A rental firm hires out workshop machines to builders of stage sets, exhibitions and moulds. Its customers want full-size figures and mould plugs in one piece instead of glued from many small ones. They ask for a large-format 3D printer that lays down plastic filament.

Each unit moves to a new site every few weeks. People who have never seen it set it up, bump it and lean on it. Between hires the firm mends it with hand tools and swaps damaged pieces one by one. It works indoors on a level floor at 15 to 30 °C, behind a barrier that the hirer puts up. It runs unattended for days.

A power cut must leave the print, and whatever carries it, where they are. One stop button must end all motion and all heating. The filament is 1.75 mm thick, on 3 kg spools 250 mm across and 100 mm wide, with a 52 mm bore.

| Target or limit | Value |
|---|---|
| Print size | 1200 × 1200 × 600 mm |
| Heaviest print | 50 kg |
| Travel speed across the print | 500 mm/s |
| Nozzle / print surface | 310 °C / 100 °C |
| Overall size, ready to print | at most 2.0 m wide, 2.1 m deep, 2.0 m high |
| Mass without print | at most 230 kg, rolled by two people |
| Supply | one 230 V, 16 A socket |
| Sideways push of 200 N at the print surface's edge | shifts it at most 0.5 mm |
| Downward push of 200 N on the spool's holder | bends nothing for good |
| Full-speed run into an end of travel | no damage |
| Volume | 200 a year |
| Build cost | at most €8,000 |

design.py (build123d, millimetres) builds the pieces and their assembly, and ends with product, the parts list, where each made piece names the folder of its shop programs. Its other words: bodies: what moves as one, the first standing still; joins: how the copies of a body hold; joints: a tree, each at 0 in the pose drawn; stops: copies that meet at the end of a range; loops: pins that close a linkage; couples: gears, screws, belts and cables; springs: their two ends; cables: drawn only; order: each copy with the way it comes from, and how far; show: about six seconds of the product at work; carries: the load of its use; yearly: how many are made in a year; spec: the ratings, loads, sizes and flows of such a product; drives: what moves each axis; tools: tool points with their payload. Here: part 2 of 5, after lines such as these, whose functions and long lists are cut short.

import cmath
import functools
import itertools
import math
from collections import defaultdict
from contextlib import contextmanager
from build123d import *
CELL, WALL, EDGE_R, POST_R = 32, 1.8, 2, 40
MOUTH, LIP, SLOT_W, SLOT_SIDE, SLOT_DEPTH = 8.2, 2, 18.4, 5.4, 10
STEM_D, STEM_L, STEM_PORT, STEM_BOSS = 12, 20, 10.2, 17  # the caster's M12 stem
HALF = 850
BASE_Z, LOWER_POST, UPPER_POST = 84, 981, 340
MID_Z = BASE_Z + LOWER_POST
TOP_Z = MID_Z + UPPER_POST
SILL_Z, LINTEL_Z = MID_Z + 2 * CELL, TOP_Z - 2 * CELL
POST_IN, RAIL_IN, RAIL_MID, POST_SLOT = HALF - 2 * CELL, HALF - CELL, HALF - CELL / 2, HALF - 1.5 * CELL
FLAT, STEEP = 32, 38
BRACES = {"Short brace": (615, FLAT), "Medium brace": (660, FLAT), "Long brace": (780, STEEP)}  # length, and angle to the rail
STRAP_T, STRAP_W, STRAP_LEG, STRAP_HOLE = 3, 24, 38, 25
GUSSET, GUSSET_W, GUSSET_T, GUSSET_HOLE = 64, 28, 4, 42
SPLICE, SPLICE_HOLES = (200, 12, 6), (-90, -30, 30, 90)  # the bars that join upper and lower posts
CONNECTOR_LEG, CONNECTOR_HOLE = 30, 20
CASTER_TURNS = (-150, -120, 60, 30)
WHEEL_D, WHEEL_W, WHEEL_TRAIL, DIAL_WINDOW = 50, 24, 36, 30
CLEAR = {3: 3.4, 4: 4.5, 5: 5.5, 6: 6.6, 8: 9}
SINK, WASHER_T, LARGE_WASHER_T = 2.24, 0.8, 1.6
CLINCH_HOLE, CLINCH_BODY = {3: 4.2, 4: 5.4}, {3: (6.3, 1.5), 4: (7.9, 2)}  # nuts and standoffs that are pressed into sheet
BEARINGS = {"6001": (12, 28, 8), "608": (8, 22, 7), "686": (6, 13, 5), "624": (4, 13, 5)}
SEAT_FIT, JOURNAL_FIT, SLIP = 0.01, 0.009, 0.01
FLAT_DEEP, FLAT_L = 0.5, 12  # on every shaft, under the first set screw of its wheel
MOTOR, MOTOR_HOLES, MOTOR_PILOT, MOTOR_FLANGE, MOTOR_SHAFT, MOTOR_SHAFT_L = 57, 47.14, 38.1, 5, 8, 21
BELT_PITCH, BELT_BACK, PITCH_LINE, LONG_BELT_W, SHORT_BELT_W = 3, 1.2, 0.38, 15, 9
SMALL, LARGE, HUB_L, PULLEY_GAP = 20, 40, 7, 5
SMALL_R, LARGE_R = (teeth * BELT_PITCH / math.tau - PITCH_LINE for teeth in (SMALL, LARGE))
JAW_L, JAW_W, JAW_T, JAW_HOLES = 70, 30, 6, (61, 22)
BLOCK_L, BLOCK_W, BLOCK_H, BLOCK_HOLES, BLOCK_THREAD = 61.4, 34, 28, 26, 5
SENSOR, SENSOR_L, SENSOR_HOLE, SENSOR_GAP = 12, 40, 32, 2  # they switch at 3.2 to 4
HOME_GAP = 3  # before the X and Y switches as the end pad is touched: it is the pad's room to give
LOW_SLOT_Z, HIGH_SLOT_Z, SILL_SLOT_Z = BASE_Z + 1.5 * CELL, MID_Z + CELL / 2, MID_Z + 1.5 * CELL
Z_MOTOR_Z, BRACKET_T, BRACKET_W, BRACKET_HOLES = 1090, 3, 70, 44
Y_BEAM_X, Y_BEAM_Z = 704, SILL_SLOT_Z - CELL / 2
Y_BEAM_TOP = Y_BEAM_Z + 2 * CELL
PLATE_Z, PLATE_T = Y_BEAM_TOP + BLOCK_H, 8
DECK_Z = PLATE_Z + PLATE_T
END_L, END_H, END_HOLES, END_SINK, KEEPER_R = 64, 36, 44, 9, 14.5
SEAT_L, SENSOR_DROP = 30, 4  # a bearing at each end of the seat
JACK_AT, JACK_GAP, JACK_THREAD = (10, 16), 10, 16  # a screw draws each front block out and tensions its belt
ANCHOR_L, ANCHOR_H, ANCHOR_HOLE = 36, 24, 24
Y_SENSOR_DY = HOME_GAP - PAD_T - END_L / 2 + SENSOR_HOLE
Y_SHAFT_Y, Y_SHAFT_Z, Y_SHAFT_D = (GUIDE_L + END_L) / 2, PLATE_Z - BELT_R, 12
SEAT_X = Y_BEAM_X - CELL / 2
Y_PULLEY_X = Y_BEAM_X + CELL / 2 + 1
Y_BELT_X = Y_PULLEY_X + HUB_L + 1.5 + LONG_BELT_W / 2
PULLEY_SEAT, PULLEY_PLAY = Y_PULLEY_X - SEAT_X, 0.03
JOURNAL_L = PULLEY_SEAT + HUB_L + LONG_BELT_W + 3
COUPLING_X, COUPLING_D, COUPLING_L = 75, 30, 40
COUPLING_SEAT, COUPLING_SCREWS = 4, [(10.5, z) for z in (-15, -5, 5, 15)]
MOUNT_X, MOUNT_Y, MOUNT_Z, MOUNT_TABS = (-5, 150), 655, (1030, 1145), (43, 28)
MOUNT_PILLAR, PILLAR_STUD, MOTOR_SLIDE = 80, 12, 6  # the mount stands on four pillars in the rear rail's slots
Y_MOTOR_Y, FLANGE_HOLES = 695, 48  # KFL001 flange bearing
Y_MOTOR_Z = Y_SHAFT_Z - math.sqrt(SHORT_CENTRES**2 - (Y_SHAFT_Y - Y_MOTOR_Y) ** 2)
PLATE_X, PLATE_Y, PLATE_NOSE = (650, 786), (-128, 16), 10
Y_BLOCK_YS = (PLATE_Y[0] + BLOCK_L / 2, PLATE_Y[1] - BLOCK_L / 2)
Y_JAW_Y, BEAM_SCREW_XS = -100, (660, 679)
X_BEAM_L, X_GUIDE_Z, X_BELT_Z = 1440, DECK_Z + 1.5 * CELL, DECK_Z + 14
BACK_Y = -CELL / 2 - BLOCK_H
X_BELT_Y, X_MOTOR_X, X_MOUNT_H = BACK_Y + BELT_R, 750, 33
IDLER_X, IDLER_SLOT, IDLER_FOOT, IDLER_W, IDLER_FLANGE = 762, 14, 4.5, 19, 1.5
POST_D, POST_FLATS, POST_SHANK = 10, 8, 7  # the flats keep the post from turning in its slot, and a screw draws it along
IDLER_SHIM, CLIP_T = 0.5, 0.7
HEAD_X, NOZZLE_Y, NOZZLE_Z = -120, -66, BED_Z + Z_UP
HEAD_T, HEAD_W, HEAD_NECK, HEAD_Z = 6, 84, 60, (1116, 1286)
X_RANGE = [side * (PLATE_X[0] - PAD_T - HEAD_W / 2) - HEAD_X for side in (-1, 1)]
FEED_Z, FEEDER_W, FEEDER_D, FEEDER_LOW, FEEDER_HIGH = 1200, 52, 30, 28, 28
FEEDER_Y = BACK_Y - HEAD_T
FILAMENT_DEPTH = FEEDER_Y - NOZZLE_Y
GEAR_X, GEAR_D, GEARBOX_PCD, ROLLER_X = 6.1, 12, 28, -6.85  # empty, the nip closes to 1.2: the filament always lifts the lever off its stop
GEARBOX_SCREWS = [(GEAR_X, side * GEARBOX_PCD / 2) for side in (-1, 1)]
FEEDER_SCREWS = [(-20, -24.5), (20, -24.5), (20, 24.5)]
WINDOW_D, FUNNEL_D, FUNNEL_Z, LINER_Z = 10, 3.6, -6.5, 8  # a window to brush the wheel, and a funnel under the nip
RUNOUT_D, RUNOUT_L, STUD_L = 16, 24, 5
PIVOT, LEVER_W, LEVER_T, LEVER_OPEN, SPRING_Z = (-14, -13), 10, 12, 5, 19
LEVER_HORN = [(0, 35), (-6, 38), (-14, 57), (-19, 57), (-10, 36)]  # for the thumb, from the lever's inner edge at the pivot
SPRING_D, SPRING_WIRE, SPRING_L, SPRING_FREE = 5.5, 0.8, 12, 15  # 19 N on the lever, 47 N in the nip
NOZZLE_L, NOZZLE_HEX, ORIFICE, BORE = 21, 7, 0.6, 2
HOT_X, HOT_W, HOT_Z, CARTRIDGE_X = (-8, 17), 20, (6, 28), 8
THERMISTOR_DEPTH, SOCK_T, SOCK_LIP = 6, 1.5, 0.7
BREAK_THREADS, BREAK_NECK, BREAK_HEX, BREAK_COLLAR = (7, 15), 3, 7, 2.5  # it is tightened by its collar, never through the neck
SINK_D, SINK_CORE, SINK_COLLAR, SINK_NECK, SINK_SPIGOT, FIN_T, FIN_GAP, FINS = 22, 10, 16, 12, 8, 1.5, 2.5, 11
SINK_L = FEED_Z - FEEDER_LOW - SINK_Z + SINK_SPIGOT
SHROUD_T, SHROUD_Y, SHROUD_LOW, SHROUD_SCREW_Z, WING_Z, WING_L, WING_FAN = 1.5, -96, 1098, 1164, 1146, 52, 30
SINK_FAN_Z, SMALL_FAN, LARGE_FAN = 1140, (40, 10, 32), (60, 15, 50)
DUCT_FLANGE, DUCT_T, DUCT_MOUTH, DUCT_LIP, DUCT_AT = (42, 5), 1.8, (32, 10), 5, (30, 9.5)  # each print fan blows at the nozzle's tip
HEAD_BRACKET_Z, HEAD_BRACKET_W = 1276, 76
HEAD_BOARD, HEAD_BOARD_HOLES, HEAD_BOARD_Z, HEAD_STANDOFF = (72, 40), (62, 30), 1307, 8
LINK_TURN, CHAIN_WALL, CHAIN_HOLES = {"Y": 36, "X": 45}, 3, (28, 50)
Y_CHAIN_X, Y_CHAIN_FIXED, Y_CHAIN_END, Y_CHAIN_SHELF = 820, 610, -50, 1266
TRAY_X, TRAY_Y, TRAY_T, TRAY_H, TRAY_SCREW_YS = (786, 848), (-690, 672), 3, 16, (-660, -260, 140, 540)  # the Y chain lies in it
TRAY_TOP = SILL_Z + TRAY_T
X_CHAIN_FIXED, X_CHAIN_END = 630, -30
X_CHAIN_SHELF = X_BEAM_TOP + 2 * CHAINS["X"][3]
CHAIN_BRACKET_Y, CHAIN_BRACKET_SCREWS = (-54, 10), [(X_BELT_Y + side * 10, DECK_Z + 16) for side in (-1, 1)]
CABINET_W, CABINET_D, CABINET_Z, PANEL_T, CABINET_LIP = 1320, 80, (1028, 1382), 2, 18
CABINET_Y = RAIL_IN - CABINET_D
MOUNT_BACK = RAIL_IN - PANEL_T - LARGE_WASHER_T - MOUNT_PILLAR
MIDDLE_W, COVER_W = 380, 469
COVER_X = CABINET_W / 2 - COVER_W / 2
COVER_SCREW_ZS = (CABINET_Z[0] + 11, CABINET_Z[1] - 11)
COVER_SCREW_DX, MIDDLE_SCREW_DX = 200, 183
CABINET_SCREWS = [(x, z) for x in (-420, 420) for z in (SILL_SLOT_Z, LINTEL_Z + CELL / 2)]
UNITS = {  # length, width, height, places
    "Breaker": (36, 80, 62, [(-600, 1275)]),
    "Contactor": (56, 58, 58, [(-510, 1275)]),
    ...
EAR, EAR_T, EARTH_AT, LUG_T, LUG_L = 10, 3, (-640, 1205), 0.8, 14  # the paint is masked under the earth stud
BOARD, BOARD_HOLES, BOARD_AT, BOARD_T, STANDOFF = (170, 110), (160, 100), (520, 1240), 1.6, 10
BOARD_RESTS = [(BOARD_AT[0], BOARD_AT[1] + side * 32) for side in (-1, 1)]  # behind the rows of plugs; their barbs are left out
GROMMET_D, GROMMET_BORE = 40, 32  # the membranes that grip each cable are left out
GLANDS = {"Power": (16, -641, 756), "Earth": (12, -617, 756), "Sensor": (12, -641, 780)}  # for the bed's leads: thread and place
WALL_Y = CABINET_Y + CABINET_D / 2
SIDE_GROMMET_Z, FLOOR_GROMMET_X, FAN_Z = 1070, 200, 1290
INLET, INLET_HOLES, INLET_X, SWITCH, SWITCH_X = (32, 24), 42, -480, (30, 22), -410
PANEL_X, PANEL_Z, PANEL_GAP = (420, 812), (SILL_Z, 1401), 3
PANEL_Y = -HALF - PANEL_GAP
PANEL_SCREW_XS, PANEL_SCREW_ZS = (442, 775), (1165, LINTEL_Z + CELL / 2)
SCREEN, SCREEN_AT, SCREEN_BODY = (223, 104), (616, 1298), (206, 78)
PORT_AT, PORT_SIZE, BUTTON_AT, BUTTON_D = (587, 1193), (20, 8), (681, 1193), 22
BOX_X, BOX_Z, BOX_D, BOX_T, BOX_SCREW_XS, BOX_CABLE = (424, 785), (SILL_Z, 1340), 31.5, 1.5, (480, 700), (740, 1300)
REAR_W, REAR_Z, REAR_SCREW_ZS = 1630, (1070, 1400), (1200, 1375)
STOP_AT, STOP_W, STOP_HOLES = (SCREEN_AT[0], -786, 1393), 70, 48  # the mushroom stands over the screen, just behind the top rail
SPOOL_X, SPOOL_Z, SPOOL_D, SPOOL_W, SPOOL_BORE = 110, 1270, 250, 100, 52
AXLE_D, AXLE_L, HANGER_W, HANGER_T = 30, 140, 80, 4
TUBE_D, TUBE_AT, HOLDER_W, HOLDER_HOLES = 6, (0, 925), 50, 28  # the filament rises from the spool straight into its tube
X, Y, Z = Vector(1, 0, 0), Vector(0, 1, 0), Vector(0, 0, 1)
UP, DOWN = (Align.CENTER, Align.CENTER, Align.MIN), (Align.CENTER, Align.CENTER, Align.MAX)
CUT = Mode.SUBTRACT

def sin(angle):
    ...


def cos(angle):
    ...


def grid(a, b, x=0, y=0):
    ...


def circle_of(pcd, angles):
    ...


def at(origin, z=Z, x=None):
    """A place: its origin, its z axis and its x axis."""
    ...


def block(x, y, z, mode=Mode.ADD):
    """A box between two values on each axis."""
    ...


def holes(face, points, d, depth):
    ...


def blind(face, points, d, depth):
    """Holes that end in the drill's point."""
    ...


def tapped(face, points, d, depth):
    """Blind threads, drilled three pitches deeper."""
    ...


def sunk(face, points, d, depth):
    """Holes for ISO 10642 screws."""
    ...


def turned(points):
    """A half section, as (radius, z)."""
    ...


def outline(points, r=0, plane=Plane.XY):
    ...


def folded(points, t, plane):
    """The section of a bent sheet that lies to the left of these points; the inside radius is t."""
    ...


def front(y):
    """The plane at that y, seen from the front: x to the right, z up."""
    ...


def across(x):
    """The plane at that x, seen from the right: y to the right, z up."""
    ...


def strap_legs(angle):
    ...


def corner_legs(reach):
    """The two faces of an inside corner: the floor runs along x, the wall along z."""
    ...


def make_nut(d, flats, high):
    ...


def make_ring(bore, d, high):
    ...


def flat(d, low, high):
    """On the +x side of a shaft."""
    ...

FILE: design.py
def make_end_block():
    """Its seat, for two 608 bearings and their spacer, opens toward -x; a washer beside it keeps them in."""
    d, high = BEARINGS["608"][1], Y_SHAFT_Z - Y_BEAM_TOP
    with BuildPart() as p:
        Box(CELL, END_L, END_H, align=UP)
        fillet(p.edges().filter_by(Axis.X).group_by(Axis.Z)[-1], 4)
        face = at((-CELL / 2, 0, high), -X)
        holes(face, [(0, 0)], d - 4, CELL)
        holes(face, [(0, 0)], d + SLIP, SEAT_L)
        with Locations(face):
            Cone(d / 2 - 0.5, d / 2 + 0.5, 1, align=DOWN, mode=CUT)
        for hole, depth in ((CLEAR[6], END_H), (11, END_SINK)):
            holes(Pos(0, 0, END_H), [(0, -END_HOLES / 2), (0, END_HOLES / 2)], hole, depth)
        tapped(face, [(KEEPER_R, 0)], 4, 9)
        tapped(at((-CELL / 2, Y_SENSOR_DY, END_H - SENSOR_DROP), -X), [(0, 0)], 3, 8)
        for end in jack_holes():
            tapped(end, [(0, 0)], 4, JACK_THREAD)
    return p.part


def jack_holes():
    return [at((JACK_AT[0], side * END_L / 2, JACK_AT[1]), Y * side) for side in (-1, 1)]


def make_belt_anchor():
    """Its upright faces the end block, at y = 0; a hole each side lets it serve left and right."""
    t = BRACKET_T
    with BuildPart() as p:
        extrude(folded([(-ANCHOR_L, 0), (0, 0), (0, ANCHOR_H)], t, Plane.YZ), CELL / 2, both=True)
        fillet([e for e in p.edges().filter_by(GeomType.LINE) if abs(e.length - t) < 0.01], 3)
        holes(Pos(0, 0, t), [(0, -ANCHOR_HOLE)], CLEAR[6], t)
        holes(front(-t).location, [(side * JACK_AT[0], JACK_AT[1]) for side in (-1, 1)], CLEAR[4], t)
    return p.part


def shaft_points(length):
    """From the shoulder that stands against the bearing: the bearings' journal, then the pulley's thinner seat."""
    r, j, s = Y_SHAFT_D / 2, (MOTOR_SHAFT + JOURNAL_FIT) / 2, (MOTOR_SHAFT - PULLEY_PLAY) / 2
    return [(r - 0.5, -length), (r, 0.5 - length), (r, 0), (j, 0), (j, SEAT_L), (s, SEAT_L + 0.2), (s, JOURNAL_L - 0.5), (s - 0.5, JOURNAL_L)]


def make_shaft(length, flats):
    with BuildPart() as p:
        revolve(turned([(0, -length), *shaft_points(length), (0, JOURNAL_L)]), Axis.Z)
        for d, z in flats:
            flat(d, z - FLAT_L / 2, z + FLAT_L / 2)
    return p.part


LARGE_PULLEY_X = MOUNT_X[0] + BRACKET_T - PULLEY_GAP
END_FLAT = (MOTOR_SHAFT, PULLEY_SEAT + HUB_L / 2)
SHAFTS = {  # length behind the shoulder, and the diameter and place of each flat
    "Left shaft": (SEAT_X + COUPLING_X - 1, [END_FLAT, (Y_SHAFT_D, HUB_L / 2 - LARGE_PULLEY_X - SEAT_X)]),
    "Right shaft": (SEAT_X - COUPLING_X - 1, [END_FLAT]),
    "Idler shaft": (10, [END_FLAT]),
}


def make_left_shaft():
    return make_shaft(*SHAFTS["Left shaft"])


def make_right_shaft():
    return make_shaft(*SHAFTS["Right shaft"])


def make_idler_shaft():
    return make_shaft(*SHAFTS["Idler shaft"])


def make_coupling():
    """Slit along +x; two screws draw it shut on each shaft."""
    with BuildPart() as p:
        Cylinder(COUPLING_D / 2, COUPLING_L)
        chamfer(p.edges().filter_by(GeomType.CIRCLE), 0.5)
        Hole(Y_SHAFT_D / 2)
        block((0, COUPLING_D), (-0.5, 0.5), (-COUPLING_L, COUPLING_L), CUT)
        for d, depth in ((4, COUPLING_D), (CLEAR[4], COUPLING_D / 2), (7.4, COUPLING_D / 2 - COUPLING_SEAT)):
            for x, z in COUPLING_SCREWS:
                holes(at((x, COUPLING_D / 2, z), Y), [(0, 0)], d, depth)
    return p.part


def make_flange_housing():
    with BuildPart() as p:
        with BuildSketch():
            SlotCenterToCenter(FLANGE_HOLES, 15)
        extrude(amount=5)
        Cylinder(17, 11, align=UP)
        holes(Pos(0, 0, 11), [(0, 0)], 18.1, 11)
        holes(Pos(0, 0, 5), [(-FLANGE_HOLES / 2, 0), (FLANGE_HOLES / 2, 0)], CLEAR[6], 5)
    return p.part


def make_flange_insert():
    with BuildPart() as p:
        add(make_ring(Y_SHAFT_D, 18, 16))
        holes(at((9, 0, 13.5), X), [(0, 0)], 3, 9)
    return p.part


def make_y_mount():
    """Built in the frame's coordinates."""
    (left, right), (low, high), t, back = MOUNT_X, MOUNT_Z, BRACKET_T, MOUNT_BACK
    path = [(left - MOUNT_TABS[0], back - t), (left, back - t), (left, MOUNT_Y), (right, MOUNT_Y), (right, back - t), (right + MOUNT_TABS[1], back - t)]
    with BuildPart() as p:
        extrude(folded(path, t, Plane.XY.offset(low)), high - low, dir=Z)
        for x in (left, right - t):
            with BuildSketch(across(x)) as ear:
                with Locations((Y_SHAFT_Y, high - 1)):
                    Rectangle(28, Y_SHAFT_Z + 36 - high, align=(Align.CENTER, Align.MIN))
                fillet(ear.vertices().group_by(Axis.Y)[-1], 8)
            extrude(amount=t)
            face = at((x + t, 0, 0), X)
            holes(face, [(Y_SHAFT_Y, Y_SHAFT_Z)], Y_SHAFT_D + 3, t)
            holes(face, [(Y_SHAFT_Y, Y_SHAFT_Z + side * FLANGE_HOLES / 2) for side in (-1, 1)], CLEAR[6], t)
            with BuildSketch(across(x)):
                with Locations((Y_MOTOR_Y, Y_MOTOR_Z)):
                    SlotCenterToCenter(MOTOR_SLIDE, MOTOR_PILOT + 0.5, rotation=90)
                    with Locations(*grid(MOTOR_HOLES, MOTOR_HOLES)):
                        SlotCenterToCenter(MOTOR_SLIDE, CLEAR[4] if x == left else 7, rotation=90)
            extrude(amount=t, mode=CUT)
        holes(front(back - t).location, mount_screws(), CLEAR[6], t)
    return p.part


def mount_screws():
    return [(x, z) for x in (MOUNT_X[0] - MOUNT_TABS[0] + 10, MOUNT_X[1] + MOUNT_TABS[1] - 10) for z in (HIGH_SLOT_Z, SILL_SLOT_Z)]


def make_long_pillar():
    """A stud at one end, a thread in the other."""
    with BuildPart() as p:
        with BuildSketch():
            RegularPolygon(5, 6, major_radius=False)
        extrude(amount=MOUNT_PILLAR)
        Cylinder(3, PILLAR_STUD, align=DOWN)
        holes(Pos(0, 0, MOUNT_PILLAR), [(0, 0)], 6, PILLAR_STUD + 2)
    return p.part


def block_screws(side):
    return [p for y in Y_BLOCK_YS for p in grid(BLOCK_HOLES, BLOCK_HOLES, side * Y_BEAM_X, y)]


def jaw_screws(side):
    return grid(*JAW_HOLES[::-1], side * Y_BELT_X, Y_JAW_Y)


X_SENSOR_AT = (HEAD_X + X_RANGE[0] - FEEDER_W / 2 - HOME_GAP - SENSOR_HOLE, FEEDER_Y - 20)  # it looks at the feeder's side
X_JACK = at((-PLATE_X[1], X_BELT_Y, PLATE_T / 2), -X)


def make_carriage(side):
    """Built in the frame's plan; side is 1 on the right."""
    (inner, outer), (nose, tail) = PLATE_X, PLATE_Y
    step = Y_PULLEY_X + 1
    corners = [(inner, tail), (inner, nose), (step, nose), (step, nose - PLATE_NOSE), (outer, nose - PLATE_NOSE), (outer, tail)]
    with BuildPart() as p:
        extrude(outline([(side * x, y) for x, y in corners], 4), PLATE_T, dir=Z)
        top = Pos(0, 0, PLATE_T)
        sunk(top, block_screws(side), 4, PLATE_T)
        holes(top, jaw_screws(side), CLEAR[3], PLATE_T)
        holes(top, [(side * x, 0) for x in BEAM_SCREW_XS], CLEAR[6], PLATE_T)
        if side > 0:
            holes(top, grid(MOTOR_HOLES, MOTOR_HOLES, X_MOTOR_X, X_BELT_Y), 4, PLATE_T)
        else:
            holes(top, [X_SENSOR_AT], 3, PLATE_T)
            with BuildSketch():
                with Locations((-IDLER_X, X_BELT_Y)):
                    SlotCenterToCenter(IDLER_SLOT, POST_FLATS + 0.3)
            extrude(amount=PLATE_T, mode=CUT)
            holes(X_JACK, [(0, 0)], CLEAR[3], outer - IDLER_X)
    return p.part


def make_right_carriage():
    return make_carriage(1)


def make_left_carriage():
    return make_carriage(-1)


JAW_TEETH = [BELT_PITCH * k for k in range(-10, 11)]


def make_belt_jaw():
    with BuildPart() as p:
        Box(JAW_L, JAW_W, JAW_T, align=DOWN)
        Box(JAW_L, LONG_BELT_W + 1, BELT_BACK, align=DOWN, mode=CUT)
        with BuildSketch(Plane.XY.offset(-BELT_BACK)):
            with Locations(*[(x, 0) for x in JAW_TEETH]):
                SlotOverall(LONG_BELT_W + 0.8, 2, rotation=90)
        extrude(amount=-1.2, mode=CUT)
        holes(Pos(), grid(*JAW_HOLES), 3, JAW_T)
    return p.part


def y_chain_screws():
    return [(Y_CHAIN_X, Y_CHAIN_END + d) for d in CHAIN_HOLES]


def make_chain_bracket():
    """Built in the frame's coordinates, beside the X motor."""
    t, side = BRACKET_T, X_MOTOR_X + MOTOR / 2
    with BuildPart() as p:
        extrude(folded([(HALF - 4, Y_CHAIN_SHELF), (side, Y_CHAIN_SHELF), (side, DECK_Z + 4)], t, front(CHAIN_BRACKET_Y[0])), CHAIN_BRACKET_Y[1] - CHAIN_BRACKET_Y[0], dir=Y)
        fillet([e for e in p.edges().filter_by(GeomType.LINE) if abs(e.length - t) < 0.01], 3)
        holes(across(side + t).location, CHAIN_BRACKET_SCREWS, CLEAR[4], t)
        holes(Pos(0, 0, Y_CHAIN_SHELF), y_chain_screws(), CLINCH_HOLE[4], t)
    return p.part


def tray_screws():
    return [(RAIL_MID, y) for y in TRAY_SCREW_YS]


def make_chain_tray():
    """Built in the frame's coordinates, on the right middle rail."""
    with BuildPart() as p:
        extrude(folded([(TRAY_X[0], SILL_Z + TRAY_H), (TRAY_X[0], SILL_Z), (TRAY_X[1], SILL_Z)], TRAY_T, front(TRAY_Y[0])), TRAY_Y[1] - TRAY_Y[0], dir=Y)
        fillet([e for e in p.edges().filter_by(GeomType.LINE) if abs(e.length - TRAY_T) < 0.01], 3)
        sunk(Pos(0, 0, TRAY_TOP), tray_screws(), 3, TRAY_T)
        holes(Pos(0, 0, TRAY_TOP), [(RAIL_MID, Y_CHAIN_FIXED + d) for d in CHAIN_HOLES], CLEAR[4], TRAY_T)
    return p.part


# ---------------------------------------------------------------- X axis


def make_x_mount():
    """Open toward -x, for the belt."""
    seat = MOTOR_PILOT + 0.1
    with BuildPart() as p:
        with BuildSketch():
            RectangleRounded(MOTOR, MOTOR, 4)
            Circle(seat / 2, mode=CUT)
            with Locations((-MOTOR / 2, 0)):
                Rectangle(MOTOR, 28, mode=CUT)
        extrude(amount=X_MOUNT_H)
        holes(Pos(0, 0, X_MOUNT_H), grid(MOTOR_HOLES, MOTOR_HOLES), CLEAR[4], X_MOUNT_H)
        holes(across(MOTOR / 2).location, [(y - X_BELT_Y, z - DECK_Z) for y, z in CHAIN_BRACKET_SCREWS], 4, MOTOR / 2)
    return p.part


def make_idler():
    """Its bearings lie flush with its flanges."""
    r, rim, t, (_, d, wide) = SMALL_R, SMALL_R + 2.8, IDLER_FLANGE, BEARINGS["686"]
    with BuildPart() as p:
        revolve(turned([(d / 2 - 1, 0), (rim, 0), (rim, t), (r, t), (r, IDLER_W - t), (rim, IDLER_W - t), (rim, IDLER_W), (d / 2 - 1, IDLER_W)]), Axis.Z)
        for face in (at((0, 0, 0), -Z), at((0, 0, IDLER_W))):
            holes(face, [(0, 0)], d - SEAT_FIT, wide)
            with Locations(face):
                Cone(d / 2 - 0.3, d / 2 + 0.3, 0.6, align=DOWN, mode=CUT)
    return p.part


CLIP_Z = IDLER_FOOT + IDLER_W + IDLER_SHIM


def idler_post_points():
    """From the carriage's top: the stud, the pin, and near the pin's upper end the clip's groove."""
    j, end, top = (BEARINGS["686"][0] - SLIP) / 2, -2 * PLATE_T, CLIP_Z + 3
    stud = [(2.3, end), (3, end + 0.7), (3, -POST_SHANK - 2), (2.3, -POST_SHANK - 2), (2.3, -POST_SHANK), (POST_D / 2, -POST_SHANK), (POST_D / 2, 0), (8, 0)]
    pin = [(8, IDLER_FOOT - 1), (4, IDLER_FOOT - 1), (4, IDLER_FOOT), (j, IDLER_FOOT), (j, top - 0.5), (2.5, top)]
    return stud, pin, (CLIP_Z, CLIP_Z + CLIP_T + 0.05)


def make_idler_post():
    stud, pin, groove = idler_post_points()
    with BuildPart() as p:
        revolve(turned([(0, stud[0][1]), *stud, *pin, (0, pin[-1][1])]), Axis.Z)
        revolve(turned([(2.5, groove[0]), (4, groove[0]), (4, groove[1]), (2.5, groove[1])]), Axis.Z, mode=CUT)
        for side in (-1, 1):
            block((-POST_D, POST_D), (side * POST_FLATS / 2, side * POST_D), (-POST_SHANK, 0), CUT)
        holes(at((POST_D / 2, 0, -PLATE_T / 2), X), [(0, 0)], 3, POST_D)
    return p.part


def make_clip():
    with BuildPart() as p:
        add(make_ring(5, 11, CLIP_T))
        block((0, 6), (-2.05, 2.05), (0, 1), CUT)
    return p.part


# ---------------------------------------------------------------- head

HEAD_BRACKET_SCREWS = [(x, HEAD_BRACKET_Z) for x in (-25, 25)]
PROBE_Z = NOZZLE_Z + 2 + SENSOR_HOLE


def make_head_plate():
    """Built about the filament's line, at the frame's y and z."""
    (low, high), shoulder = HEAD_Z, FEED_Z - FEEDER_LOW
    half = [(HEAD_NECK / 2, low), (HEAD_NECK / 2, shoulder + 2), (HEAD_W / 2, shoulder + 2), (HEAD_W / 2, high)]
    with BuildPart() as p:
        extrude(outline(half + [(-x, z) for x, z in half[::-1]], 2, front(BACK_Y)), HEAD_T, dir=-Y)
        face = front(FEEDER_Y).location
        holes(face, grid(BLOCK_HOLES, BLOCK_HOLES, 0, X_GUIDE_Z), CLEAR[4], HEAD_T)
        holes(face, grid(*JAW_HOLES, 0, X_BELT_Z), CLEAR[3], HEAD_T)
        holes(face, HEAD_BRACKET_SCREWS, 4, HEAD_T)
        holes(face, [(-20, PROBE_Z), *((x, FEED_Z + z) for x, z in FEEDER_SCREWS)], 3, HEAD_T)
        for side in (-1, 1):
            tapped(at((side * HEAD_NECK / 2, BACK_Y - HEAD_T / 2, SHROUD_SCREW_Z), X * side), [(0, 0)], 3, 8)
    return p.part


LEVER_DEPTH, GEAR_DEPTH, LEVER_Y = LEVER_T + 0.5, 23, -0.5 - LEVER_T / 2
FEEDER_ROOMS = [(GEAR_X, GEAR_D + 4), (ROLLER_X - 1, 17)]  # place and diameter, for the drive wheel and the roller


def lever_room():
    """Its wall and its floor are the lever's two stops."""
    wall, floor = PIVOT[0] + LEVER_W / 2, PIVOT[1] - LEVER_W / 2 * (sin(LEVER_OPEN) + cos(LEVER_OPEN))
    return outline([(-FEEDER_W, floor), (wall + 3.5, floor), (wall + 3.5, 11), (wall, 14.5), (wall, 2 * FEEDER_HIGH), (-FEEDER_W, 2 * FEEDER_HIGH)], 3, Plane.XZ)


def make_feeder():
    """From the head plate's face toward -y; the gear's axis is at z = 0."""
    with BuildPart() as p:
        block((-FEEDER_W / 2, FEEDER_W / 2), (-FEEDER_D, 0), (-FEEDER_LOW, FEEDER_HIGH))
        extrude(lever_room(), LEVER_DEPTH, dir=-Y, mode=CUT)
        for x, d in FEEDER_ROOMS:
            holes(at((x, 0, 0), Y), [(0, 0)], d, GEAR_DEPTH)
        face = front(-FEEDER_D).location
        holes(face, [(GEAR_X, 0)], 22.1, 2.5)
        holes(face, [(GEAR_X, 0)], GEAR_D + 3, FEEDER_D)
        holes(face, GEARBOX_SCREWS + FEEDER_SCREWS, CLEAR[3], FEEDER_D)
        holes(face, [(0, SINK_SPIGOT / 2 - FEEDER_LOW)], 4, FEEDER_D - FILAMENT_DEPTH)
        for x, z in GEARBOX_SCREWS:
            holes(at((x, 0, z), Y), [(0, 0)], 6, 4)
        holes(at((FEEDER_W / 2, -FILAMENT_DEPTH, 0), X), [(0, 0)], WINDOW_D, FEEDER_W / 2 - GEAR_X)
        blind(at((PIVOT[0], -LEVER_DEPTH, PIVOT[1]), Y), [(0, 0)], 4, 9)
        tapped(at((PIVOT[0] + LEVER_W / 2, LEVER_Y, SPRING_Z), -X), [(0, 0)], 3, 9.5)
        top, under = at((0, -FILAMENT_DEPTH, FEEDER_HIGH)), at((0, -FILAMENT_DEPTH, -FEEDER_LOW), -Z)
        holes(top, [(0, 0)], BORE + 0.2, FEEDER_LOW + FEEDER_HIGH)
        tapped(top, [(0, 0)], 6, 7)
        blind(top, [(0, 0)], 4.1, FEEDER_HIGH - LINER_Z)
        blind(top, [(0, 0)], FUNNEL_D, FEEDER_HIGH - FUNNEL_Z)
        holes(under, [(0, 0)], SINK_NECK + 0.02, SINK_SPIGOT)
    return p.part


def make_lever():
    """In the feeder's coordinates."""
    left, right = PIVOT[0] - LEVER_W / 2, PIVOT[0] + LEVER_W / 2
    with BuildPart() as p:
        with BuildSketch(front(-0.5)) as side:
            horn = [(right + x, PIVOT[1] + z) for x, z in LEVER_HORN]
            add(outline([(left, PIVOT[1] - LEVER_W / 2), (right, PIVOT[1] - LEVER_W / 2), *horn]))
            for corner, r in zip(horn[1:], (3.5, 1.5, 1.5, 3.5)):
                fillet(side.vertices().sort_by_distance((*corner, 0))[0], r)
            with Locations((ROLLER_X, 0)):
                Circle(5)
            fillet([v for v in side.vertices() if abs(v.X - right) < 0.01 and abs(v.Y) < 6], 3.5)
        extrude(amount=LEVER_T)
        face = front(-LEVER_DEPTH).location
        holes(face, [PIVOT], 4.03, LEVER_T)
        holes(face, [(ROLLER_X, 0)], 4, LEVER_T)
        holes(at((left, LEVER_Y, SPRING_Z), -X), [(0, 0)], 4, LEVER_W)
    return p.part


def make_feed_motor():
    with BuildPart() as p:
        with BuildSketch(Plane.XY.offset(-28)) as body:
            Rectangle(42, 42)
            chamfer(body.vertices(), 4)
        extrude(amount=-34)
        Cylinder(18, 28, align=DOWN)
        Cylinder(11, 2, align=UP)
        holes(Pos(), circle_of(GEARBOX_PCD, range(0, 360, 90)), 3, 6)
        holes(Pos(0, 0, 2), [(0, 0)], MOTOR_SHAFT + 0.1, 22)
    return p.part


def make_feed_shaft():
    with BuildPart() as p:
        Cylinder(MOTOR_SHAFT / 2, 39.8)
        flat(MOTOR_SHAFT, 4, 20)
    return p.part


def make_feed_gear():
    """Its hobbed groove is at z = 0."""
    r = GEAR_D / 2
    with BuildPart() as p:
        revolve(turned([(4, -3), (r, -3), (r, -1.6), (r - 0.75, -0.4), (r - 0.75, 0.4), (r, 1.6), (r, 8), (4, 8)]), Axis.Z)
        holes(at((r, 0, 5), X), [(0, 0)], 3, r)
    return p.part


def make_dowel(d, length):
    with BuildPart() as p:
        Cylinder(d / 2, length, align=UP)
        chamfer(p.edges().filter_by(GeomType.CIRCLE), 0.1 * d)
    return p.part


def make_spring():
    return make_ring(SPRING_D - 2 * SPRING_WIRE, SPRING_D, SPRING_L)


def make_fitting():
    with BuildPart() as p:
        add(make_nut(3, 12, 13))
        Cylinder(3, STUD_L, align=DOWN)
        Cylinder(5.5, 17, align=UP)
        holes(Pos(0, 0, 17), [(0, 0)], 3, 17 + STUD_L)
        blind(Pos(0, 0, 17), [(0, 0)], TUBE_D + 0.1, 13)
    return p.part


def make_runout_switch():
    """It screws into the feeder, and the tube's fitting into it."""
    with BuildPart() as p:
        Cylinder(RUNOUT_D / 2, RUNOUT_L, align=UP)
        Cylinder(3, STUD_L, align=DOWN)
        holes(Pos(0, 0, RUNOUT_L), [(0, 0)], BORE + 0.2, RUNOUT_L + STUD_L)
        blind(Pos(0, 0, RUNOUT_L), [(0, 0)], 6, STUD_L + 1)
    return p.part


def heat_sink_points():
    fins = [p for k in range(FINS) for z in [k * (FIN_T + FIN_GAP) + FIN_T] for p in ((SINK_D / 2, z), (SINK_CORE / 2, z), (SINK_CORE / 2, z + FIN_GAP), (SINK_D / 2, z + FIN_GAP))]
    seat = SINK_L - SINK_SPIGOT
    return [(SINK_D / 2, 0), *fins, (SINK_D / 2, fins[-1][1] + FIN_T), (SINK_COLLAR / 2, fins[-1][1] + FIN_T), (SINK_COLLAR / 2, seat - 0.2), (SINK_NECK / 2, seat - 0.2), (SINK_NECK / 2, SINK_L - 0.5), (SINK_NECK / 2 - 0.5, SINK_L)]


def make_heat_sink():
    with BuildPart() as p:
        revolve(turned([(0, 0), *heat_sink_points(), (0, SINK_L)]), Axis.Z)
        holes(Pos(0, 0, SINK_L), [(0, 0)], 4.1, SINK_L)
        tapped(at((0, 0, 0), -Z), [(0, 0)], 6, BREAK_THREADS[1] + 1)
    return p.part


def heat_break_points():
    """From the sink's underside: the block's thread, the neck, the collar, a relief, and the sink's thread."""
    neck, high = -BREAK_COLLAR - BREAK_NECK, BREAK_THREADS[1]
    low = neck - BREAK_THREADS[0]
    return [(2.3, low), (3, low + 0.7), (3, neck), (1.6, neck), (1.6, -BREAK_COLLAR), (4.2, -BREAK_COLLAR), (4.2, 0), (2.3, 0), (2.3, 2), (3, 2), (3, high - 0.7), (2.3, high)]


def make_heat_break():
    shape = heat_break_points()
    low, high = shape[0][1], shape[-1][1]
    with BuildPart() as p:
        with BuildSketch(Plane.XY.offset(low)):
            RegularPolygon(BREAK_HEX / 2, 6, major_radius=False)
        extrude(amount=high - low)
        revolve(turned([(BORE / 2, low), *shape, (BORE / 2, high)]), Axis.Z, mode=Mode.INTERSECT)
    return p.part


def make_nozzle():
    """From its tip."""
    with BuildPart() as p:
        with BuildSketch():
            RegularPolygon(NOZZLE_HEX / 2, 6, major_radius=False)
        extrude(amount=NOZZLE_L)
        revolve(turned([(0, 0), (0.75, 0), (2.75, 2), (5, 2), (5, 5), (2.3, 5), (2.3, 7), (3, 7), (3, NOZZLE_L - 0.7), (2.3, NOZZLE_L), (0, NOZZLE_L)]), Axis.Z, mode=Mode.INTERSECT)
        blind(Pos(0, 0, NOZZLE_L), [(0, 0)], BORE, NOZZLE_L - 2)
        holes(Pos(0, 0, NOZZLE_L), [(0, 0)], ORIFICE, NOZZLE_L)
    return p.part


CARTRIDGE_Z, THERMISTOR_Z = HOT_Z[0] + 7, HOT_Z[1] - 5
THERMISTOR_AT = at((CARTRIDGE_X, HOT_W / 2, THERMISTOR_Z), Y)


def make_heater_block():
    """From the nozzle's tip."""
    with BuildPart() as p:
        block(HOT_X, (-HOT_W / 2, HOT_W / 2), HOT_Z)
        holes(Pos(0, 0, HOT_Z[1]), [(0, 0)], 6, HOT_Z[1])
        holes(front(-HOT_W / 2).location, [(CARTRIDGE_X, CARTRIDGE_Z)], 6.03, HOT_W)
        holes(at((HOT_X[1], 0, CARTRIDGE_Z), X), [(0, 0)], 3, HOT_X[1] - CARTRIDGE_X)
        tapped(THERMISTOR_AT, [(0, 0)], 3, THERMISTOR_DEPTH)
    return p.part


def make_sock():
    """It is pulled up over the heater block, whose leads pass its slit; two lips keep it on."""
    t, half = SOCK_T, HOT_W / 2
    with BuildPart() as p:
        block((HOT_X[0] - t, HOT_X[1] + t), (-half - t, half + t), (HOT_Z[0] - t, HOT_Z[1] + t))
        fillet(p.edges().filter_by(Axis.Z), t)
        block(HOT_X, (-half, half), HOT_Z, CUT)
        block(HOT_X, (SOCK_LIP - half, half - SOCK_LIP), (HOT_Z[1], HOT_Z[1] + t), CUT)
        block((CARTRIDGE_X - 3.5, CARTRIDGE_X + 3.5), (0, half + t), (CARTRIDGE_Z - 3.5, HOT_Z[1] + t), CUT)
        holes(Pos(0, 0, HOT_Z[0]), [(0, 0)], NOZZLE_HEX + 2, t)
    return p.part


def make_cartridge():
    with BuildPart() as p:
        Cylinder(3, HOT_W)
    return p.part


def make_thermistor():
    with BuildPart() as p:
        with BuildSketch():
            RegularPolygon(2.5, 6, major_radius=False)
        extrude(amount=5)
        Cylinder(1.5, 4, align=DOWN)
    return p.part


WING_Y = BACK_Y - 1 - 23


def wing(side):
    """The middle of a print fan, on its wing's upper face."""
    outer = HEAD_NECK / 2 + SHROUD_T
    return at((side * (outer + WING_FAN * cos(45)), WING_Y, WING_Z - WING_FAN * sin(45)), Vector(side, 0, 1).normalized(), Y)


def fan_screws(size, x=0, y=0):
    return grid(size[2], size[2], x, y)[::3]


def make_shroud():
    """Built about the filament's line, at the frame's y and z."""
    t, top, inner = SHROUD_T, FEED_Z - FEEDER_LOW, HEAD_NECK / 2
    outer, knee = inner + t, WING_Z + 7
    with BuildPart() as p:
        extrude(folded([(-outer, BACK_Y), (-outer, SHROUD_Y), (outer, SHROUD_Y), (outer, BACK_Y)], t, Plane.XY.offset(knee)), top - knee, dir=Z)
        half = [(outer - 2 * t - 1.5, knee + 1), (outer - 2 * t - 1.5, SHROUD_LOW + 22), (10, SHROUD_LOW)]
        extrude(outline(half + [(-x, z) for x, z in half[::-1]], plane=front(SHROUD_Y)), t, dir=Y)
        for side in (-1, 1):
            path = [(side * outer, knee + 1), (side * outer, WING_Z), (side * (outer + WING_L * cos(45)), WING_Z - WING_L * sin(45))]
            extrude(folded(path[::-side], t, front(BACK_Y)), 47, dir=-Y)
            holes(wing(side), [(0, 0)], SMALL_FAN[0] - 4, t)
            holes(wing(side), fan_screws(SMALL_FAN), CLEAR[3], t)
            holes(at((side * outer, BACK_Y - HEAD_T / 2, SHROUD_SCREW_Z), X * side), [(0, 0)], CLEAR[3], t)
        holes(front(SHROUD_Y).location, fan_screws(SMALL_FAN, 0, SINK_FAN_Z), CLINCH_HOLE[3], t)
        with BuildSketch(front(SHROUD_Y)):
            for x in range(-15, 16, 5):
                with Locations((x, SINK_FAN_Z)):
                    SlotOverall(2 * math.sqrt(18**2 - x**2), 3, rotation=90)
        extrude(amount=-t, mode=CUT)
    return p.part

def make_fan_duct():
    """The right one, about the filament's line, at the frame's y and z."""
    (side, thick), (x, high), inlet = DUCT_FLANGE, DUCT_AT, SMALL_FAN[0] - 4
    flange = Plane(wing(1)).offset(-SHROUD_T)
    mouth = Plane((x, WING_Y, NOZZLE_Z + high), x_dir=Y, z_dir=(x, 0, high))
    with BuildPart() as p:
        with BuildSketch(flange):
            RectangleRounded(side, side, 4)
            RectangleRounded(inlet, inlet, inlet / 2 - 2, mode=CUT)
        extrude(amount=-thick)
        for less, mode in ((0, Mode.ADD), (DUCT_T, CUT)):
            wide = inlet + 2 * (DUCT_T - less)
            with BuildSketch(flange.offset(-thick)):
                RectangleRounded(wide, wide, wide / 2 - 2)
            with BuildSketch(mouth) as outlet:
                RectangleRounded(DUCT_MOUTH[0] - 2 * less, DUCT_MOUTH[1] - 2 * less, 3 - less)
            loft(mode=mode)
            extrude(outlet.sketch, -DUCT_LIP, mode=mode)
        holes(flange.location, fan_screws(SMALL_FAN), 4, thick)
    return p.part


def x_chain_screws():
    return [(X_CHAIN_END + d, 0) for d in CHAIN_HOLES]


def make_head_bracket():
    """Built about the filament's line, at the frame's y and z."""
    t, shelf = BRACKET_T, X_CHAIN_SHELF
    with BuildPart() as p:
        extrude(folded([(CELL / 2, shelf), (FEEDER_Y - t, shelf), (FEEDER_Y - t, HEAD_BRACKET_Z - 8)], t, Plane.YZ), HEAD_BRACKET_W / 2, both=True)
        fillet([e for e in p.edges().filter_by(GeomType.LINE) if abs(e.length - t) < 0.01], 3)
        face = front(FEEDER_Y - t).location
        holes(face, HEAD_BRACKET_SCREWS, CLEAR[4], t)
        holes(face, grid(*HEAD_BOARD_HOLES, 0, HEAD_BOARD_Z), CLINCH_HOLE[3], t)
        holes(Pos(0, 0, shelf), x_chain_screws(), CLINCH_HOLE[4], t)
    return p.part


def make_board(size, pitches):
    with BuildPart() as p:
        with BuildSketch():
            Rectangle(*size)
        extrude(amount=BOARD_T)
        holes(Pos(0, 0, BOARD_T), grid(*pitches), 3.2, BOARD_T)
    return p.part


def make_head_board():
    return make_board(HEAD_BOARD, HEAD_BOARD_HOLES)


def make_controller():
    return make_board(BOARD, BOARD_HOLES)


# ---------------------------------------------------------------- cabinet and panels, built in the frame's coordinates


def unit_screws(name, x, z):
    return [(x + side * (UNITS[name][0] + EAR) / 2, z) for side in (-1, 1)]


def make_unit(name):
    """A supply, driver or switchgear: a case with two ears. Its terminals are one row along the lower edge, a place for each pair"""
    length, wide, high, _ = UNITS[name]
    with BuildPart() as p:
        Box(length + 2 * EAR, wide, EAR_T, align=UP)
        Box(length, wide, high, align=UP)
        block((3 - length / 2, length / 2 - 3), (-wide / 2, 10 - wide / 2), (high - 6, high), CUT)
        holes(Pos(0, 0, high - 6), [(x, 5 - wide / 2) for x in range(8 - length // 2, length // 2 - 6, 10)], 4, 3)
        holes(Pos(0, 0, EAR_T), unit_screws(name, 0, 0), CLEAR[4], EAR_T)
    return p.part


def cover_screws(x, dx):
    return [(x + side * dx, z) for side in (-1, 1) for z in COVER_SCREW_ZS]


BACK_NUTS = [s for name, unit in UNITS.items() for spot in unit[3] for s in unit_screws(name, *spot)] + [EARTH_AT]
LIP_NUTS = cover_screws(-COVER_X, COVER_SCREW_DX) + cover_screws(COVER_X, COVER_SCREW_DX) + cover_screws(0, MIDDLE_SCREW_DX)


def make_cabinet():
    t, half, (low, high), back = PANEL_T, CABINET_W / 2, CABINET_Z, RAIL_IN
    with BuildPart() as p:
        extrude(folded([(CABINET_Y, low + CABINET_LIP), (CABINET_Y, low), (back, low), (back, high), (CABINET_Y, high), (CABINET_Y, high - CABINET_LIP)], t, Plane.YZ), half - 3 * t, both=True)
        extrude(folded([(half, CABINET_Y), (half, back), (-half, back), (-half, CABINET_Y)], t, Plane.XY.offset(low + 3 * t)), high - low - 6 * t, dir=Z)
        inside = front(back - t).location
        holes(inside, CABINET_SCREWS, CLEAR[6], t)
        holes(inside, mount_screws(), CLEAR[6], t)
        holes(inside, BACK_NUTS, CLINCH_HOLE[4], t)
        holes(inside, grid(*BOARD_HOLES, *BOARD_AT) + BOARD_RESTS, CLINCH_HOLE[3], t)
        holes(front(CABINET_Y).location, LIP_NUTS, CLINCH_HOLE[4], t)
        for x in (half, t - half):
            holes(across(x).location, [(WALL_Y, SIDE_GROMMET_Z)], GROMMET_D, t)
            with BuildSketch(across(x)):
                for dz in range(-21, 22, 7):
                    with Locations((WALL_Y - 2, FAN_Z + dz)):
                        SlotOverall(2 * math.sqrt(26**2 - dz**2), 4)
            extrude(amount=-t, mode=CUT)
        holes(across(half).location, fan_screws(LARGE_FAN, WALL_Y - 2, FAN_Z), CLINCH_HOLE[3], t)
        floor = Pos(0, WALL_Y, low + t)
        holes(floor, [(FLOOR_GROMMET_X, 0)], GROMMET_D, t)
        holes(floor, [(INLET_X + side * INLET_HOLES / 2, 0) for side in (-1, 1)], CLINCH_HOLE[3], t)
        for d, x, y in GLANDS.values():
            holes(floor, [(x, y - WALL_Y)], d + 0.3, t)
        for x, size in ((INLET_X, INLET), (SWITCH_X, SWITCH)):
            with Locations(floor * Pos(x, 0)):
                Box(*size, t, align=DOWN, mode=CUT)
    return p.part


def make_cover_plate(wide, dx, notches=()):
    with BuildPart() as p:
        with BuildSketch(front(CABINET_Y)):
            with Locations((0, sum(CABINET_Z) / 2)):
                RectangleRounded(wide, CABINET_Z[1] - CABINET_Z[0], 2)
            for x, z in notches:
                with Locations((x, CABINET_Z[0])):
                    SlotCenterToCenter(2 * (z - CABINET_Z[0]), 13, rotation=90, mode=CUT)
        extrude(amount=PANEL_T)
        holes(front(CABINET_Y - PANEL_T).location, cover_screws(0, dx), CLEAR[4], PANEL_T)
    return p.part


def make_cover():
    return make_cover_plate(COVER_W, COVER_SCREW_DX)


def make_middle_cover():
    """It slides up off the Y mount's pillars; the mount's tabs close its notches."""
    return make_cover_plate(MIDDLE_W, MIDDLE_SCREW_DX, mount_screws()[1::2])


def make_inlet():
    with BuildPart() as p:
        with BuildSketch():
            RectangleRounded(INLET_HOLES + 11, INLET[1] + 8, 5)
        extrude(amount=3)
        Box(INLET[0] - 0.4, INLET[1] - 0.4, 22, align=DOWN)
        with Locations((0, 0, 3)):
            Box(29, 21, 19, align=DOWN, mode=CUT)
        with Locations((-6.5, -4, -16), (6.5, -4, -16), (0, 4, -16)):
            Box(5, 2, 13, align=UP)
        holes(Pos(0, 0, 3), [(-INLET_HOLES / 2, 0), (INLET_HOLES / 2, 0)], CLEAR[3], 3)
    return p.part


def make_rocker():
    with BuildPart() as p:
        Box(SWITCH[0] + 2, SWITCH[1] + 3, 2, align=UP)
        Box(SWITCH[0] - 0.2, SWITCH[1] - 0.2, 18, align=DOWN)
        extrude(outline([(-12, 2), (12, 2), (12, 7), (-12, 3)], plane=Plane.XZ), 9, both=True)
        for side in (-1, 1):
            edge = side * SWITCH[0] / 2
            extrude(outline([(edge - side * 0.1, -PANEL_T), (edge + side * 0.5, -PANEL_T), (edge - side * 0.1, -10)], plane=Plane.XZ), 5, both=True)
            block((edge - side * 1.1, edge - side * 2.5), (-SWITCH[1], SWITCH[1]), (0, -15), CUT)
    return p.part


def make_screen_panel():
    with BuildPart() as p:
        with BuildSketch(front(PANEL_Y)):
            with Locations((sum(PANEL_X) / 2, sum(PANEL_Z) / 2)):
                RectangleRounded(PANEL_X[1] - PANEL_X[0], PANEL_Z[1] - PANEL_Z[0], 3)
            with Locations(SCREEN_AT):
                Rectangle(SCREEN[0] + 1, SCREEN[1] + 1, mode=CUT)
            with Locations(PORT_AT):
                SlotOverall(*PORT_SIZE, mode=CUT)
        extrude(amount=PANEL_T)
        face = front(PANEL_Y - PANEL_T).location
        holes(face, [BUTTON_AT], BUTTON_D + 0.3, PANEL_T)
        holes(face, [(x, z) for x in PANEL_SCREW_XS for z in PANEL_SCREW_ZS], CLEAR[4], PANEL_T)
    return p.part


def make_screen_box():
    (left, right), (low, high), t, back = BOX_X, BOX_Z, BOX_T, BOX_D - HALF
    with BuildPart() as p:
        extrude(folded([(-HALF, low), (back, low), (back, high), (-HALF, high)], t, across(left + 3 * t)), right - left - 6 * t, dir=X)
        extrude(folded([(right, -HALF), (right, back), (left, back), (left, -HALF)], t, Plane.XY.offset(low + 3 * t)), high - low - 6 * t, dir=Z)
        inside = front(back - t).location
        holes(inside, [(x, PANEL_SCREW_ZS[0]) for x in PANEL_SCREW_XS], CLEAR[4], t)
        holes(inside, [BOX_CABLE], 20, t)
        holes(Pos(0, 0, low + t), [(x, -RAIL_MID) for x in BOX_SCREW_XS], CLEAR[6], t)
    return p.part


def make_screen():
    """Its rim lies behind the panel, and its glass in the window."""
    with BuildPart() as p:
        Box(SCREEN[0] + 12, SCREEN[1] + 12, 1, align=DOWN)
        Box(SCREEN_BODY[0] - 1, SCREEN_BODY[1] - 1, 17, align=DOWN)
    return p.part


def make_screen_glass():
    with BuildPart() as p:
        Box(*SCREEN, 0.7, align=UP)
    return p.part


def make_port():
    with BuildPart() as p:
        with BuildSketch():
            SlotOverall(PORT_SIZE[0] + 2, PORT_SIZE[1] + 2)
        extrude(amount=1.5)
        with BuildSketch():
            SlotOverall(*PORT_SIZE)
        extrude(amount=-24)
        with Locations((0, 0, 1.5)):
            Box(12.5, 5.1, 10, align=DOWN, mode=CUT)
    return p.part


def make_button(cap):
    """For a 22 mm hole; cap is the half section of what stands before the panel."""
    with BuildPart() as p:
        revolve(turned([(0, -26), (9, -26), (9, -14), (BUTTON_D / 2, -14), (BUTTON_D / 2, 0), *cap]), Axis.Z)
    return p.part


def make_power_button():
    return make_button([(14, 0), (14, 1), (12, 2.5), (10, 2.5), (10, 1.5), (9.5, 1.5), (9.5, 2.2), (0, 2.2)])


def make_stop_button():
    return make_button([(15, 0), (15, 10), (10, 10), (10, 18), (20, 18), (20, 25), (14, 30), (0, 32)])


def stop_screws():
    return [(STOP_AT[0] + side * STOP_HOLES / 2, LINTEL_Z + CELL / 2) for side in (-1, 1)]


def make_stop_bracket():
    (x, y, z), t = STOP_AT, BRACKET_T
    with BuildPart() as p:
        extrude(folded([(y + 24, z), (-RAIL_IN, z), (-RAIL_IN, LINTEL_Z + 4)], t, across(x)), STOP_W / 2, both=True)
        fillet([e for e in p.edges().filter_by(GeomType.LINE) if abs(e.length - t) < 0.01], 4)
        holes(Pos(STOP_AT), [(0, 0)], BUTTON_D + 0.3, t)
        holes(front(-RAIL_IN).location, stop_screws(), CLEAR[6], t)
    return p.part


def make_rear_panel():
    with BuildPart() as p:
        with BuildSketch(front(HALF + BOX_T)):
            with Locations((0, sum(REAR_Z) / 2)):
                RectangleRounded(REAR_W, REAR_Z[1] - REAR_Z[0], 3)
        extrude(amount=BOX_T)
        holes(front(HALF).location, [(side * POST_SLOT, z) for side in (-1, 1) for z in REAR_SCREW_ZS], CLEAR[6], BOX_T)
    return p.part


def make_tube_holder():
    """It lies on the rear top rail."""
    (x, y), t = TUBE_AT, HANGER_T
    half = [(HOLDER_W / 2, RAIL_IN + 2), (HOLDER_W / 2, HALF), (12, y + 12)]
    with BuildPart() as p:
        extrude(outline([(x + u, v) for u, v in half] + [(x - u, v) for u, v in half[::-1]], 6), t, dir=Z)
        holes(Pos(x, RAIL_MID, t), [(side * HOLDER_HOLES / 2, 0) for side in (-1, 1)], CLEAR[6], t)
        holes(Pos(x, y, t), [(0, 0)], 6, t)
    return p.part


HANGER_Y = HALF + 2 * HANGER_T


def make_spool_hanger():
    t = HANGER_T
    with BuildPart() as p:
        extrude(folded([(RAIL_IN + 2, TOP_Z), (HANGER_Y, TOP_Z), (HANGER_Y, SPOOL_Z - 30)], t, Plane.YZ), HANGER_W / 2, both=True)
        fillet([e for e in p.edges().filter_by(GeomType.LINE) if abs(e.length - t) < 0.01], 6)
        holes(Pos(0, RAIL_MID, TOP_Z + t), [(-25, 0), (25, 0)], CLEAR[6], t)
        holes(front(HANGER_Y).location, [(0, SPOOL_Z)], CLEAR[8], t)
    return p.part


def spool_axle_points():
    r = AXLE_D / 2
    return [(r - 0.5, 0), (r, 0.5), (r, AXLE_L - 6), (r + 5, AXLE_L - 6), (r + 5, AXLE_L - 1), (r + 4, AXLE_L)]


def make_spool_axle():
    with BuildPart() as p:
        revolve(turned([(0, 0), *spool_axle_points(), (0, AXLE_L)]), Axis.Z)
        tapped(at((0, 0, 0), -Z), [(0, 0)], 8, 20)
    return p.part


def make_spool():
    r, bore = SPOOL_D / 2, SPOOL_BORE / 2
    with BuildPart() as p:
        revolve(turned([(bore, 0), (r, 0), (r, 4), (r - 15, 4), (r - 15, SPOOL_W - 4), (r, SPOOL_W - 4), (r, SPOOL_W), (bore, SPOOL_W)]), Axis.Z)
    return p.part


# ---------------------------------------------------------------- places, in the order of assembly

places, bodies = defaultdict(list), defaultdict(list)
joins, joints, couples, stops, loops, order = [], [], [], [], [], []
bench, riding = [order], ["frame"]
STANDARDS = {"Cap": "ISO4762", "Button": "ISO7380", "Sunk": "ISO10642", "Set": "ISO4026"}


def axis_of(place, local=Z):
    return (place * Pos(local)).position - place.position


def numbers(v):
    return [round(c, 4) for c in v]


@contextmanager
def on(body):
    riding.append(body)
    yield
    riding.pop()


@contextmanager
def group(way=None, travel=0, **how):
    """Built aside, then put in as one."""
    steps = []
    bench.append(steps)
    yield
    bench.pop()
    name = "with " + steps[0].get("put", [steps[0].get("group")])[0].lstrip("@")
    bench[-1].append({"group": name, "steps": steps})
    step(["@" + name], way, travel, **how)


def put(piece, place, body=None):
    places[piece].append(place)
    name = f"{piece}-{len(places[piece])}"
    bodies[body or riding[-1]].append(name)
    return name


def step(copies, way=None, travel=0, **how):
    if way is not None and bench[-1]:
        how.update({"from": numbers(way), "travel": travel})
    bench[-1].append({"put": copies, **how})
    return copies


def fit(piece, place, way=None, travel=0, body=None, **how):
    return step([put(piece, place, body)], way, travel, **how)[0]


def fit_all(piece, spots, way, travel):
    return step([put(piece, spot) for spot in spots], way, travel)


def screws(kind, d, length, spots, more=1):
    return fit_all(f"{kind} screw M{d}x{length}", spots, axis_of(spots[0]), length + more)


def on_face(face, points, lift=0):
    return [face * Pos(*p, lift) for p in points]


def far_side(spots, t):
    return [spot * at((0, 0, -t), -Z) for spot in spots]


def clinch(sheet, d, spots, t, *onward):
    """Nuts for screws that come in at these spots of a sheet t thick."""
    spots = far_side(spots, t)
    nuts = step([put(f"Clinch nut M{d}", spot) for spot in spots], path=[numbers(axis_of(spots[0]) * 4), *onward])
    joins.extend([nut, sheet, "press"] for nut in nuts)


def lock_nuts(d, spots):
    fit_all(f"Lock nut M{d}", spots, axis_of(spots[0]), 9)


def slot_nuts(spots, d=6, travel=7):
    """Each drops through the slot's mouth and is turned a quarter; x runs along the slot."""
    for spot in spots:
        way = axis_of(spot)
        fit(f"Hammer nut M{d}", spot, way, travel, turn={"at": numbers(spot.position), "axis": numbers(way), "angle": 90})


def slot_screws(spots, t, kind="Button", d=6, more=1):
    """The longest screws that pass a piece t thick and stay off the slot's floor."""
    length = max(n for n in (10, 12, 16, 20, 25, 30, 35, 40) if n <= t + SLOT_DEPTH - 1)
    return screws(kind, d, length, [spot * Pos(0, 0, t) for spot in spots], more)


def bracket(piece, place, feet, t, way, travel=20, more=1, d=6, by_hand=0):
    """A piece with one screw in each slot that it stands on; the last by_hand of them are hand screws."""
    slot_nuts(feet, d, 6 + more)
    name = fit(piece, place, way, travel)
    keyed = len(feet) - by_hand
    for foot in feet[:keyed]:
        slot_screws([foot], t, d=d, more=more)
    for foot in feet[keyed:]:
        fit("Hand screw", foot * Pos(0, 0, t), axis_of(foot), 12 + more)
    return name


def gusset(corner, way=None):
    bracket("Gusset", corner, [corner * leg for leg in corner_legs(GUSSET_HOLE)], GUSSET_T, way or axis_of(corner, (X + Z).normalized()), 60, 40)


def bearing(size, place, way, travel, shaft_body, seat_body=None):
    return step([put(f"Bearing {size} outer", place, seat_body), put(f"Bearing {size} inner", place, shaft_body)], way, travel)


def keeper(spot):
    """A washer that reaches over a bearing's outer ring."""
    fit("Washer M4", spot, axis_of(spot), 5)
    screws("Button", 4, 8, [spot * Pos(0, 0, WASHER_T)])


def hinge(name, parent, place, **more):
    joints.append({"name": name, "type": "hinge", "on": parent, "moves": name, "at": numbers(place.position), "axis": numbers(axis_of(place)), **more})


def pulley(piece, place, body, way, travel=25):
    large = piece.startswith("Large")
    with on(body):
        name = fit(piece, place, way, travel)
        for way, deeper in ((X, FLAT_DEEP), (Y, 0)):
            screws("Set", 4, 8 if large else 4, [place * at(way * ((14 if large else 8) - deeper) + Z * HUB_L / 2, way)])
    return name


def motor(axis, place, body, piece, gap=PULLEY_GAP):
    """A motor with its pulley, as they come from the bench."""
    case, shaft = step([put(f"{axis} motor", place), put(f"{axis} motor shaft", place, body)])
    return case, shaft, pulley(piece, place * Pos(0, 0, gap), body, axis_of(place))


def motor_screws(place, length):
    screws("Cap", 4, length, on_face(place * at((0, 0, -MOTOR_FLANGE), -Z), grid(MOTOR_HOLES, MOTOR_HOLES)))


FACES = [Rot(0, 0, 90 * k) for k in range(4)]
SIDES = [Rot(0, 0, 0), Rot(0, 0, 180)]


def rail_at(face, low):
    return face * at((0, -RAIL_MID, low + CELL), X, -Y)


def corner(face, side, z, up):
    """Where a rail's top (up = 1) or underside meets a post."""
    return face * at((side * POST_IN, -RAIL_MID, z), Z * up, X * -side)


def rail_with_connectors(piece, place, corners, way, travel):
    with group(way, travel):
        fit(piece, place)
        for spot in corners:
            fit("Connector", spot, axis_of(spot, -X), CONNECTOR_LEG + 2)
    for spot in corners:
        for leg in corner_legs(CONNECTOR_HOLE):
            screws("Set", 6, 8, [spot * leg * Pos(0, 0, -LIP)], 30)


def lay_frame():
    posts = [face * Pos(RAIL_MID - CELL / 2, CELL / 2 - RAIL_MID, 0) * Rot(0, 0, -90) for face in FACES]
    fit_all("Lower post", [post * Pos(0, 0, BASE_Z) for post in posts], Z, 0)
    for face in FACES:
        rail_with_connectors("Rail", rail_at(face, BASE_Z), [corner(face, side, BASE_Z + 2 * CELL, 1) for side in (-1, 1)], -Z, 100)
    for post, turn in zip(posts, CASTER_TURNS):
        stem = Pos(post.position + Z * BASE_Z) * Rot(0, 0, turn)
        step([put("Caster body", stem), put("Caster dial", stem), put("Caster foot", stem), put("Caster wheel", stem * at((WHEEL_TRAIL, 0, WHEEL_D / 2 - BASE_Z), Y))], -Z, STEM_L + 2)
    splices = [face * at((side * POST_SLOT, -HALF, MID_Z), -Y, Z) * Pos(0, 0, -LIP) for face in FACES for side in (-1, 1)]
    fit_all("Splice bar", splices, Z, SPLICE[0] / 2 + 2)
    fit_all("Upper post", [post * Pos(0, 0, MID_Z + UPPER_POST / 2) for post in posts], Z, SPLICE[0] / 2 + 2)
    for splice in splices:
        screws("Set", 6, 8, on_face(splice, [(x, 0) for x in SPLICE_HOLES]))
    rail_with_connectors("Rail", rail_at(FACES[0], MID_Z), [corner(FACES[0], 1, SILL_Z, 1)], Z, UPPER_POST + 2)
    rail_with_connectors("Panel rail", rail_at(FACES[0], LINTEL_Z), [corner(FACES[0], 1, LINTEL_Z, -1)], Z, 100)
    for face in FACES[1:]:
        fit_all("Rail", [rail_at(face, MID_Z), rail_at(face, LINTEL_Z)], axis_of(face, -Y), CELL + 2)
    for face in FACES:
        for side in (-1,) if face is FACES[0] else (-1, 1):
            gusset(corner(face, side, SILL_Z, 1))
            gusset(corner(face, side, LINTEL_Z, -1))


def lay_braces():
    """The front, and the front half of the right side, have the shorter upper braces. The front ones come off by hand, to let a print out."""
    for k, face in enumerate(FACES):
        for side in (-1, 1):
            lower = "Medium brace" if (k, side) == (3, 1) else "Short brace"
            upper = "Medium brace" if k == 0 or (k, side) == (1, -1) else "Long brace"
            for piece, z, up in ((lower, BASE_Z + 2 * CELL, 1), (upper, MID_Z, -1)):
                (length, angle), nook = BRACES[piece], corner(face, side, z, up)
                toe, heel = Vector(length * cos(angle), 0, 0), Vector(0, 0, length * sin(angle))
                along = (heel - toe).normalized()
                normal = Y.cross(along)
                fit(piece, nook * at(toe - normal * CELL / 2, along, normal), axis_of(face, -Y), CELL + 2)
                straps = ("Rail strap", "Post strap") if angle == FLAT else ("Long rail strap", "Long post strap")
                for strap, bend, place in zip(straps, (angle, 90 - angle), (nook * at(toe, Z, -X), nook * at(heel, X, -Z))):
                    bracket(strap, place, [place * leg for leg in strap_legs(bend)], STRAP_T, axis_of(place), by_hand=1 if k == 0 else 0)


def inner_slot(side, y, z, up=-1):
    """On a side rail's inner face; y of the place points down, or up."""
    return side * at((RAIL_IN, y, z), -X, Y * -up)
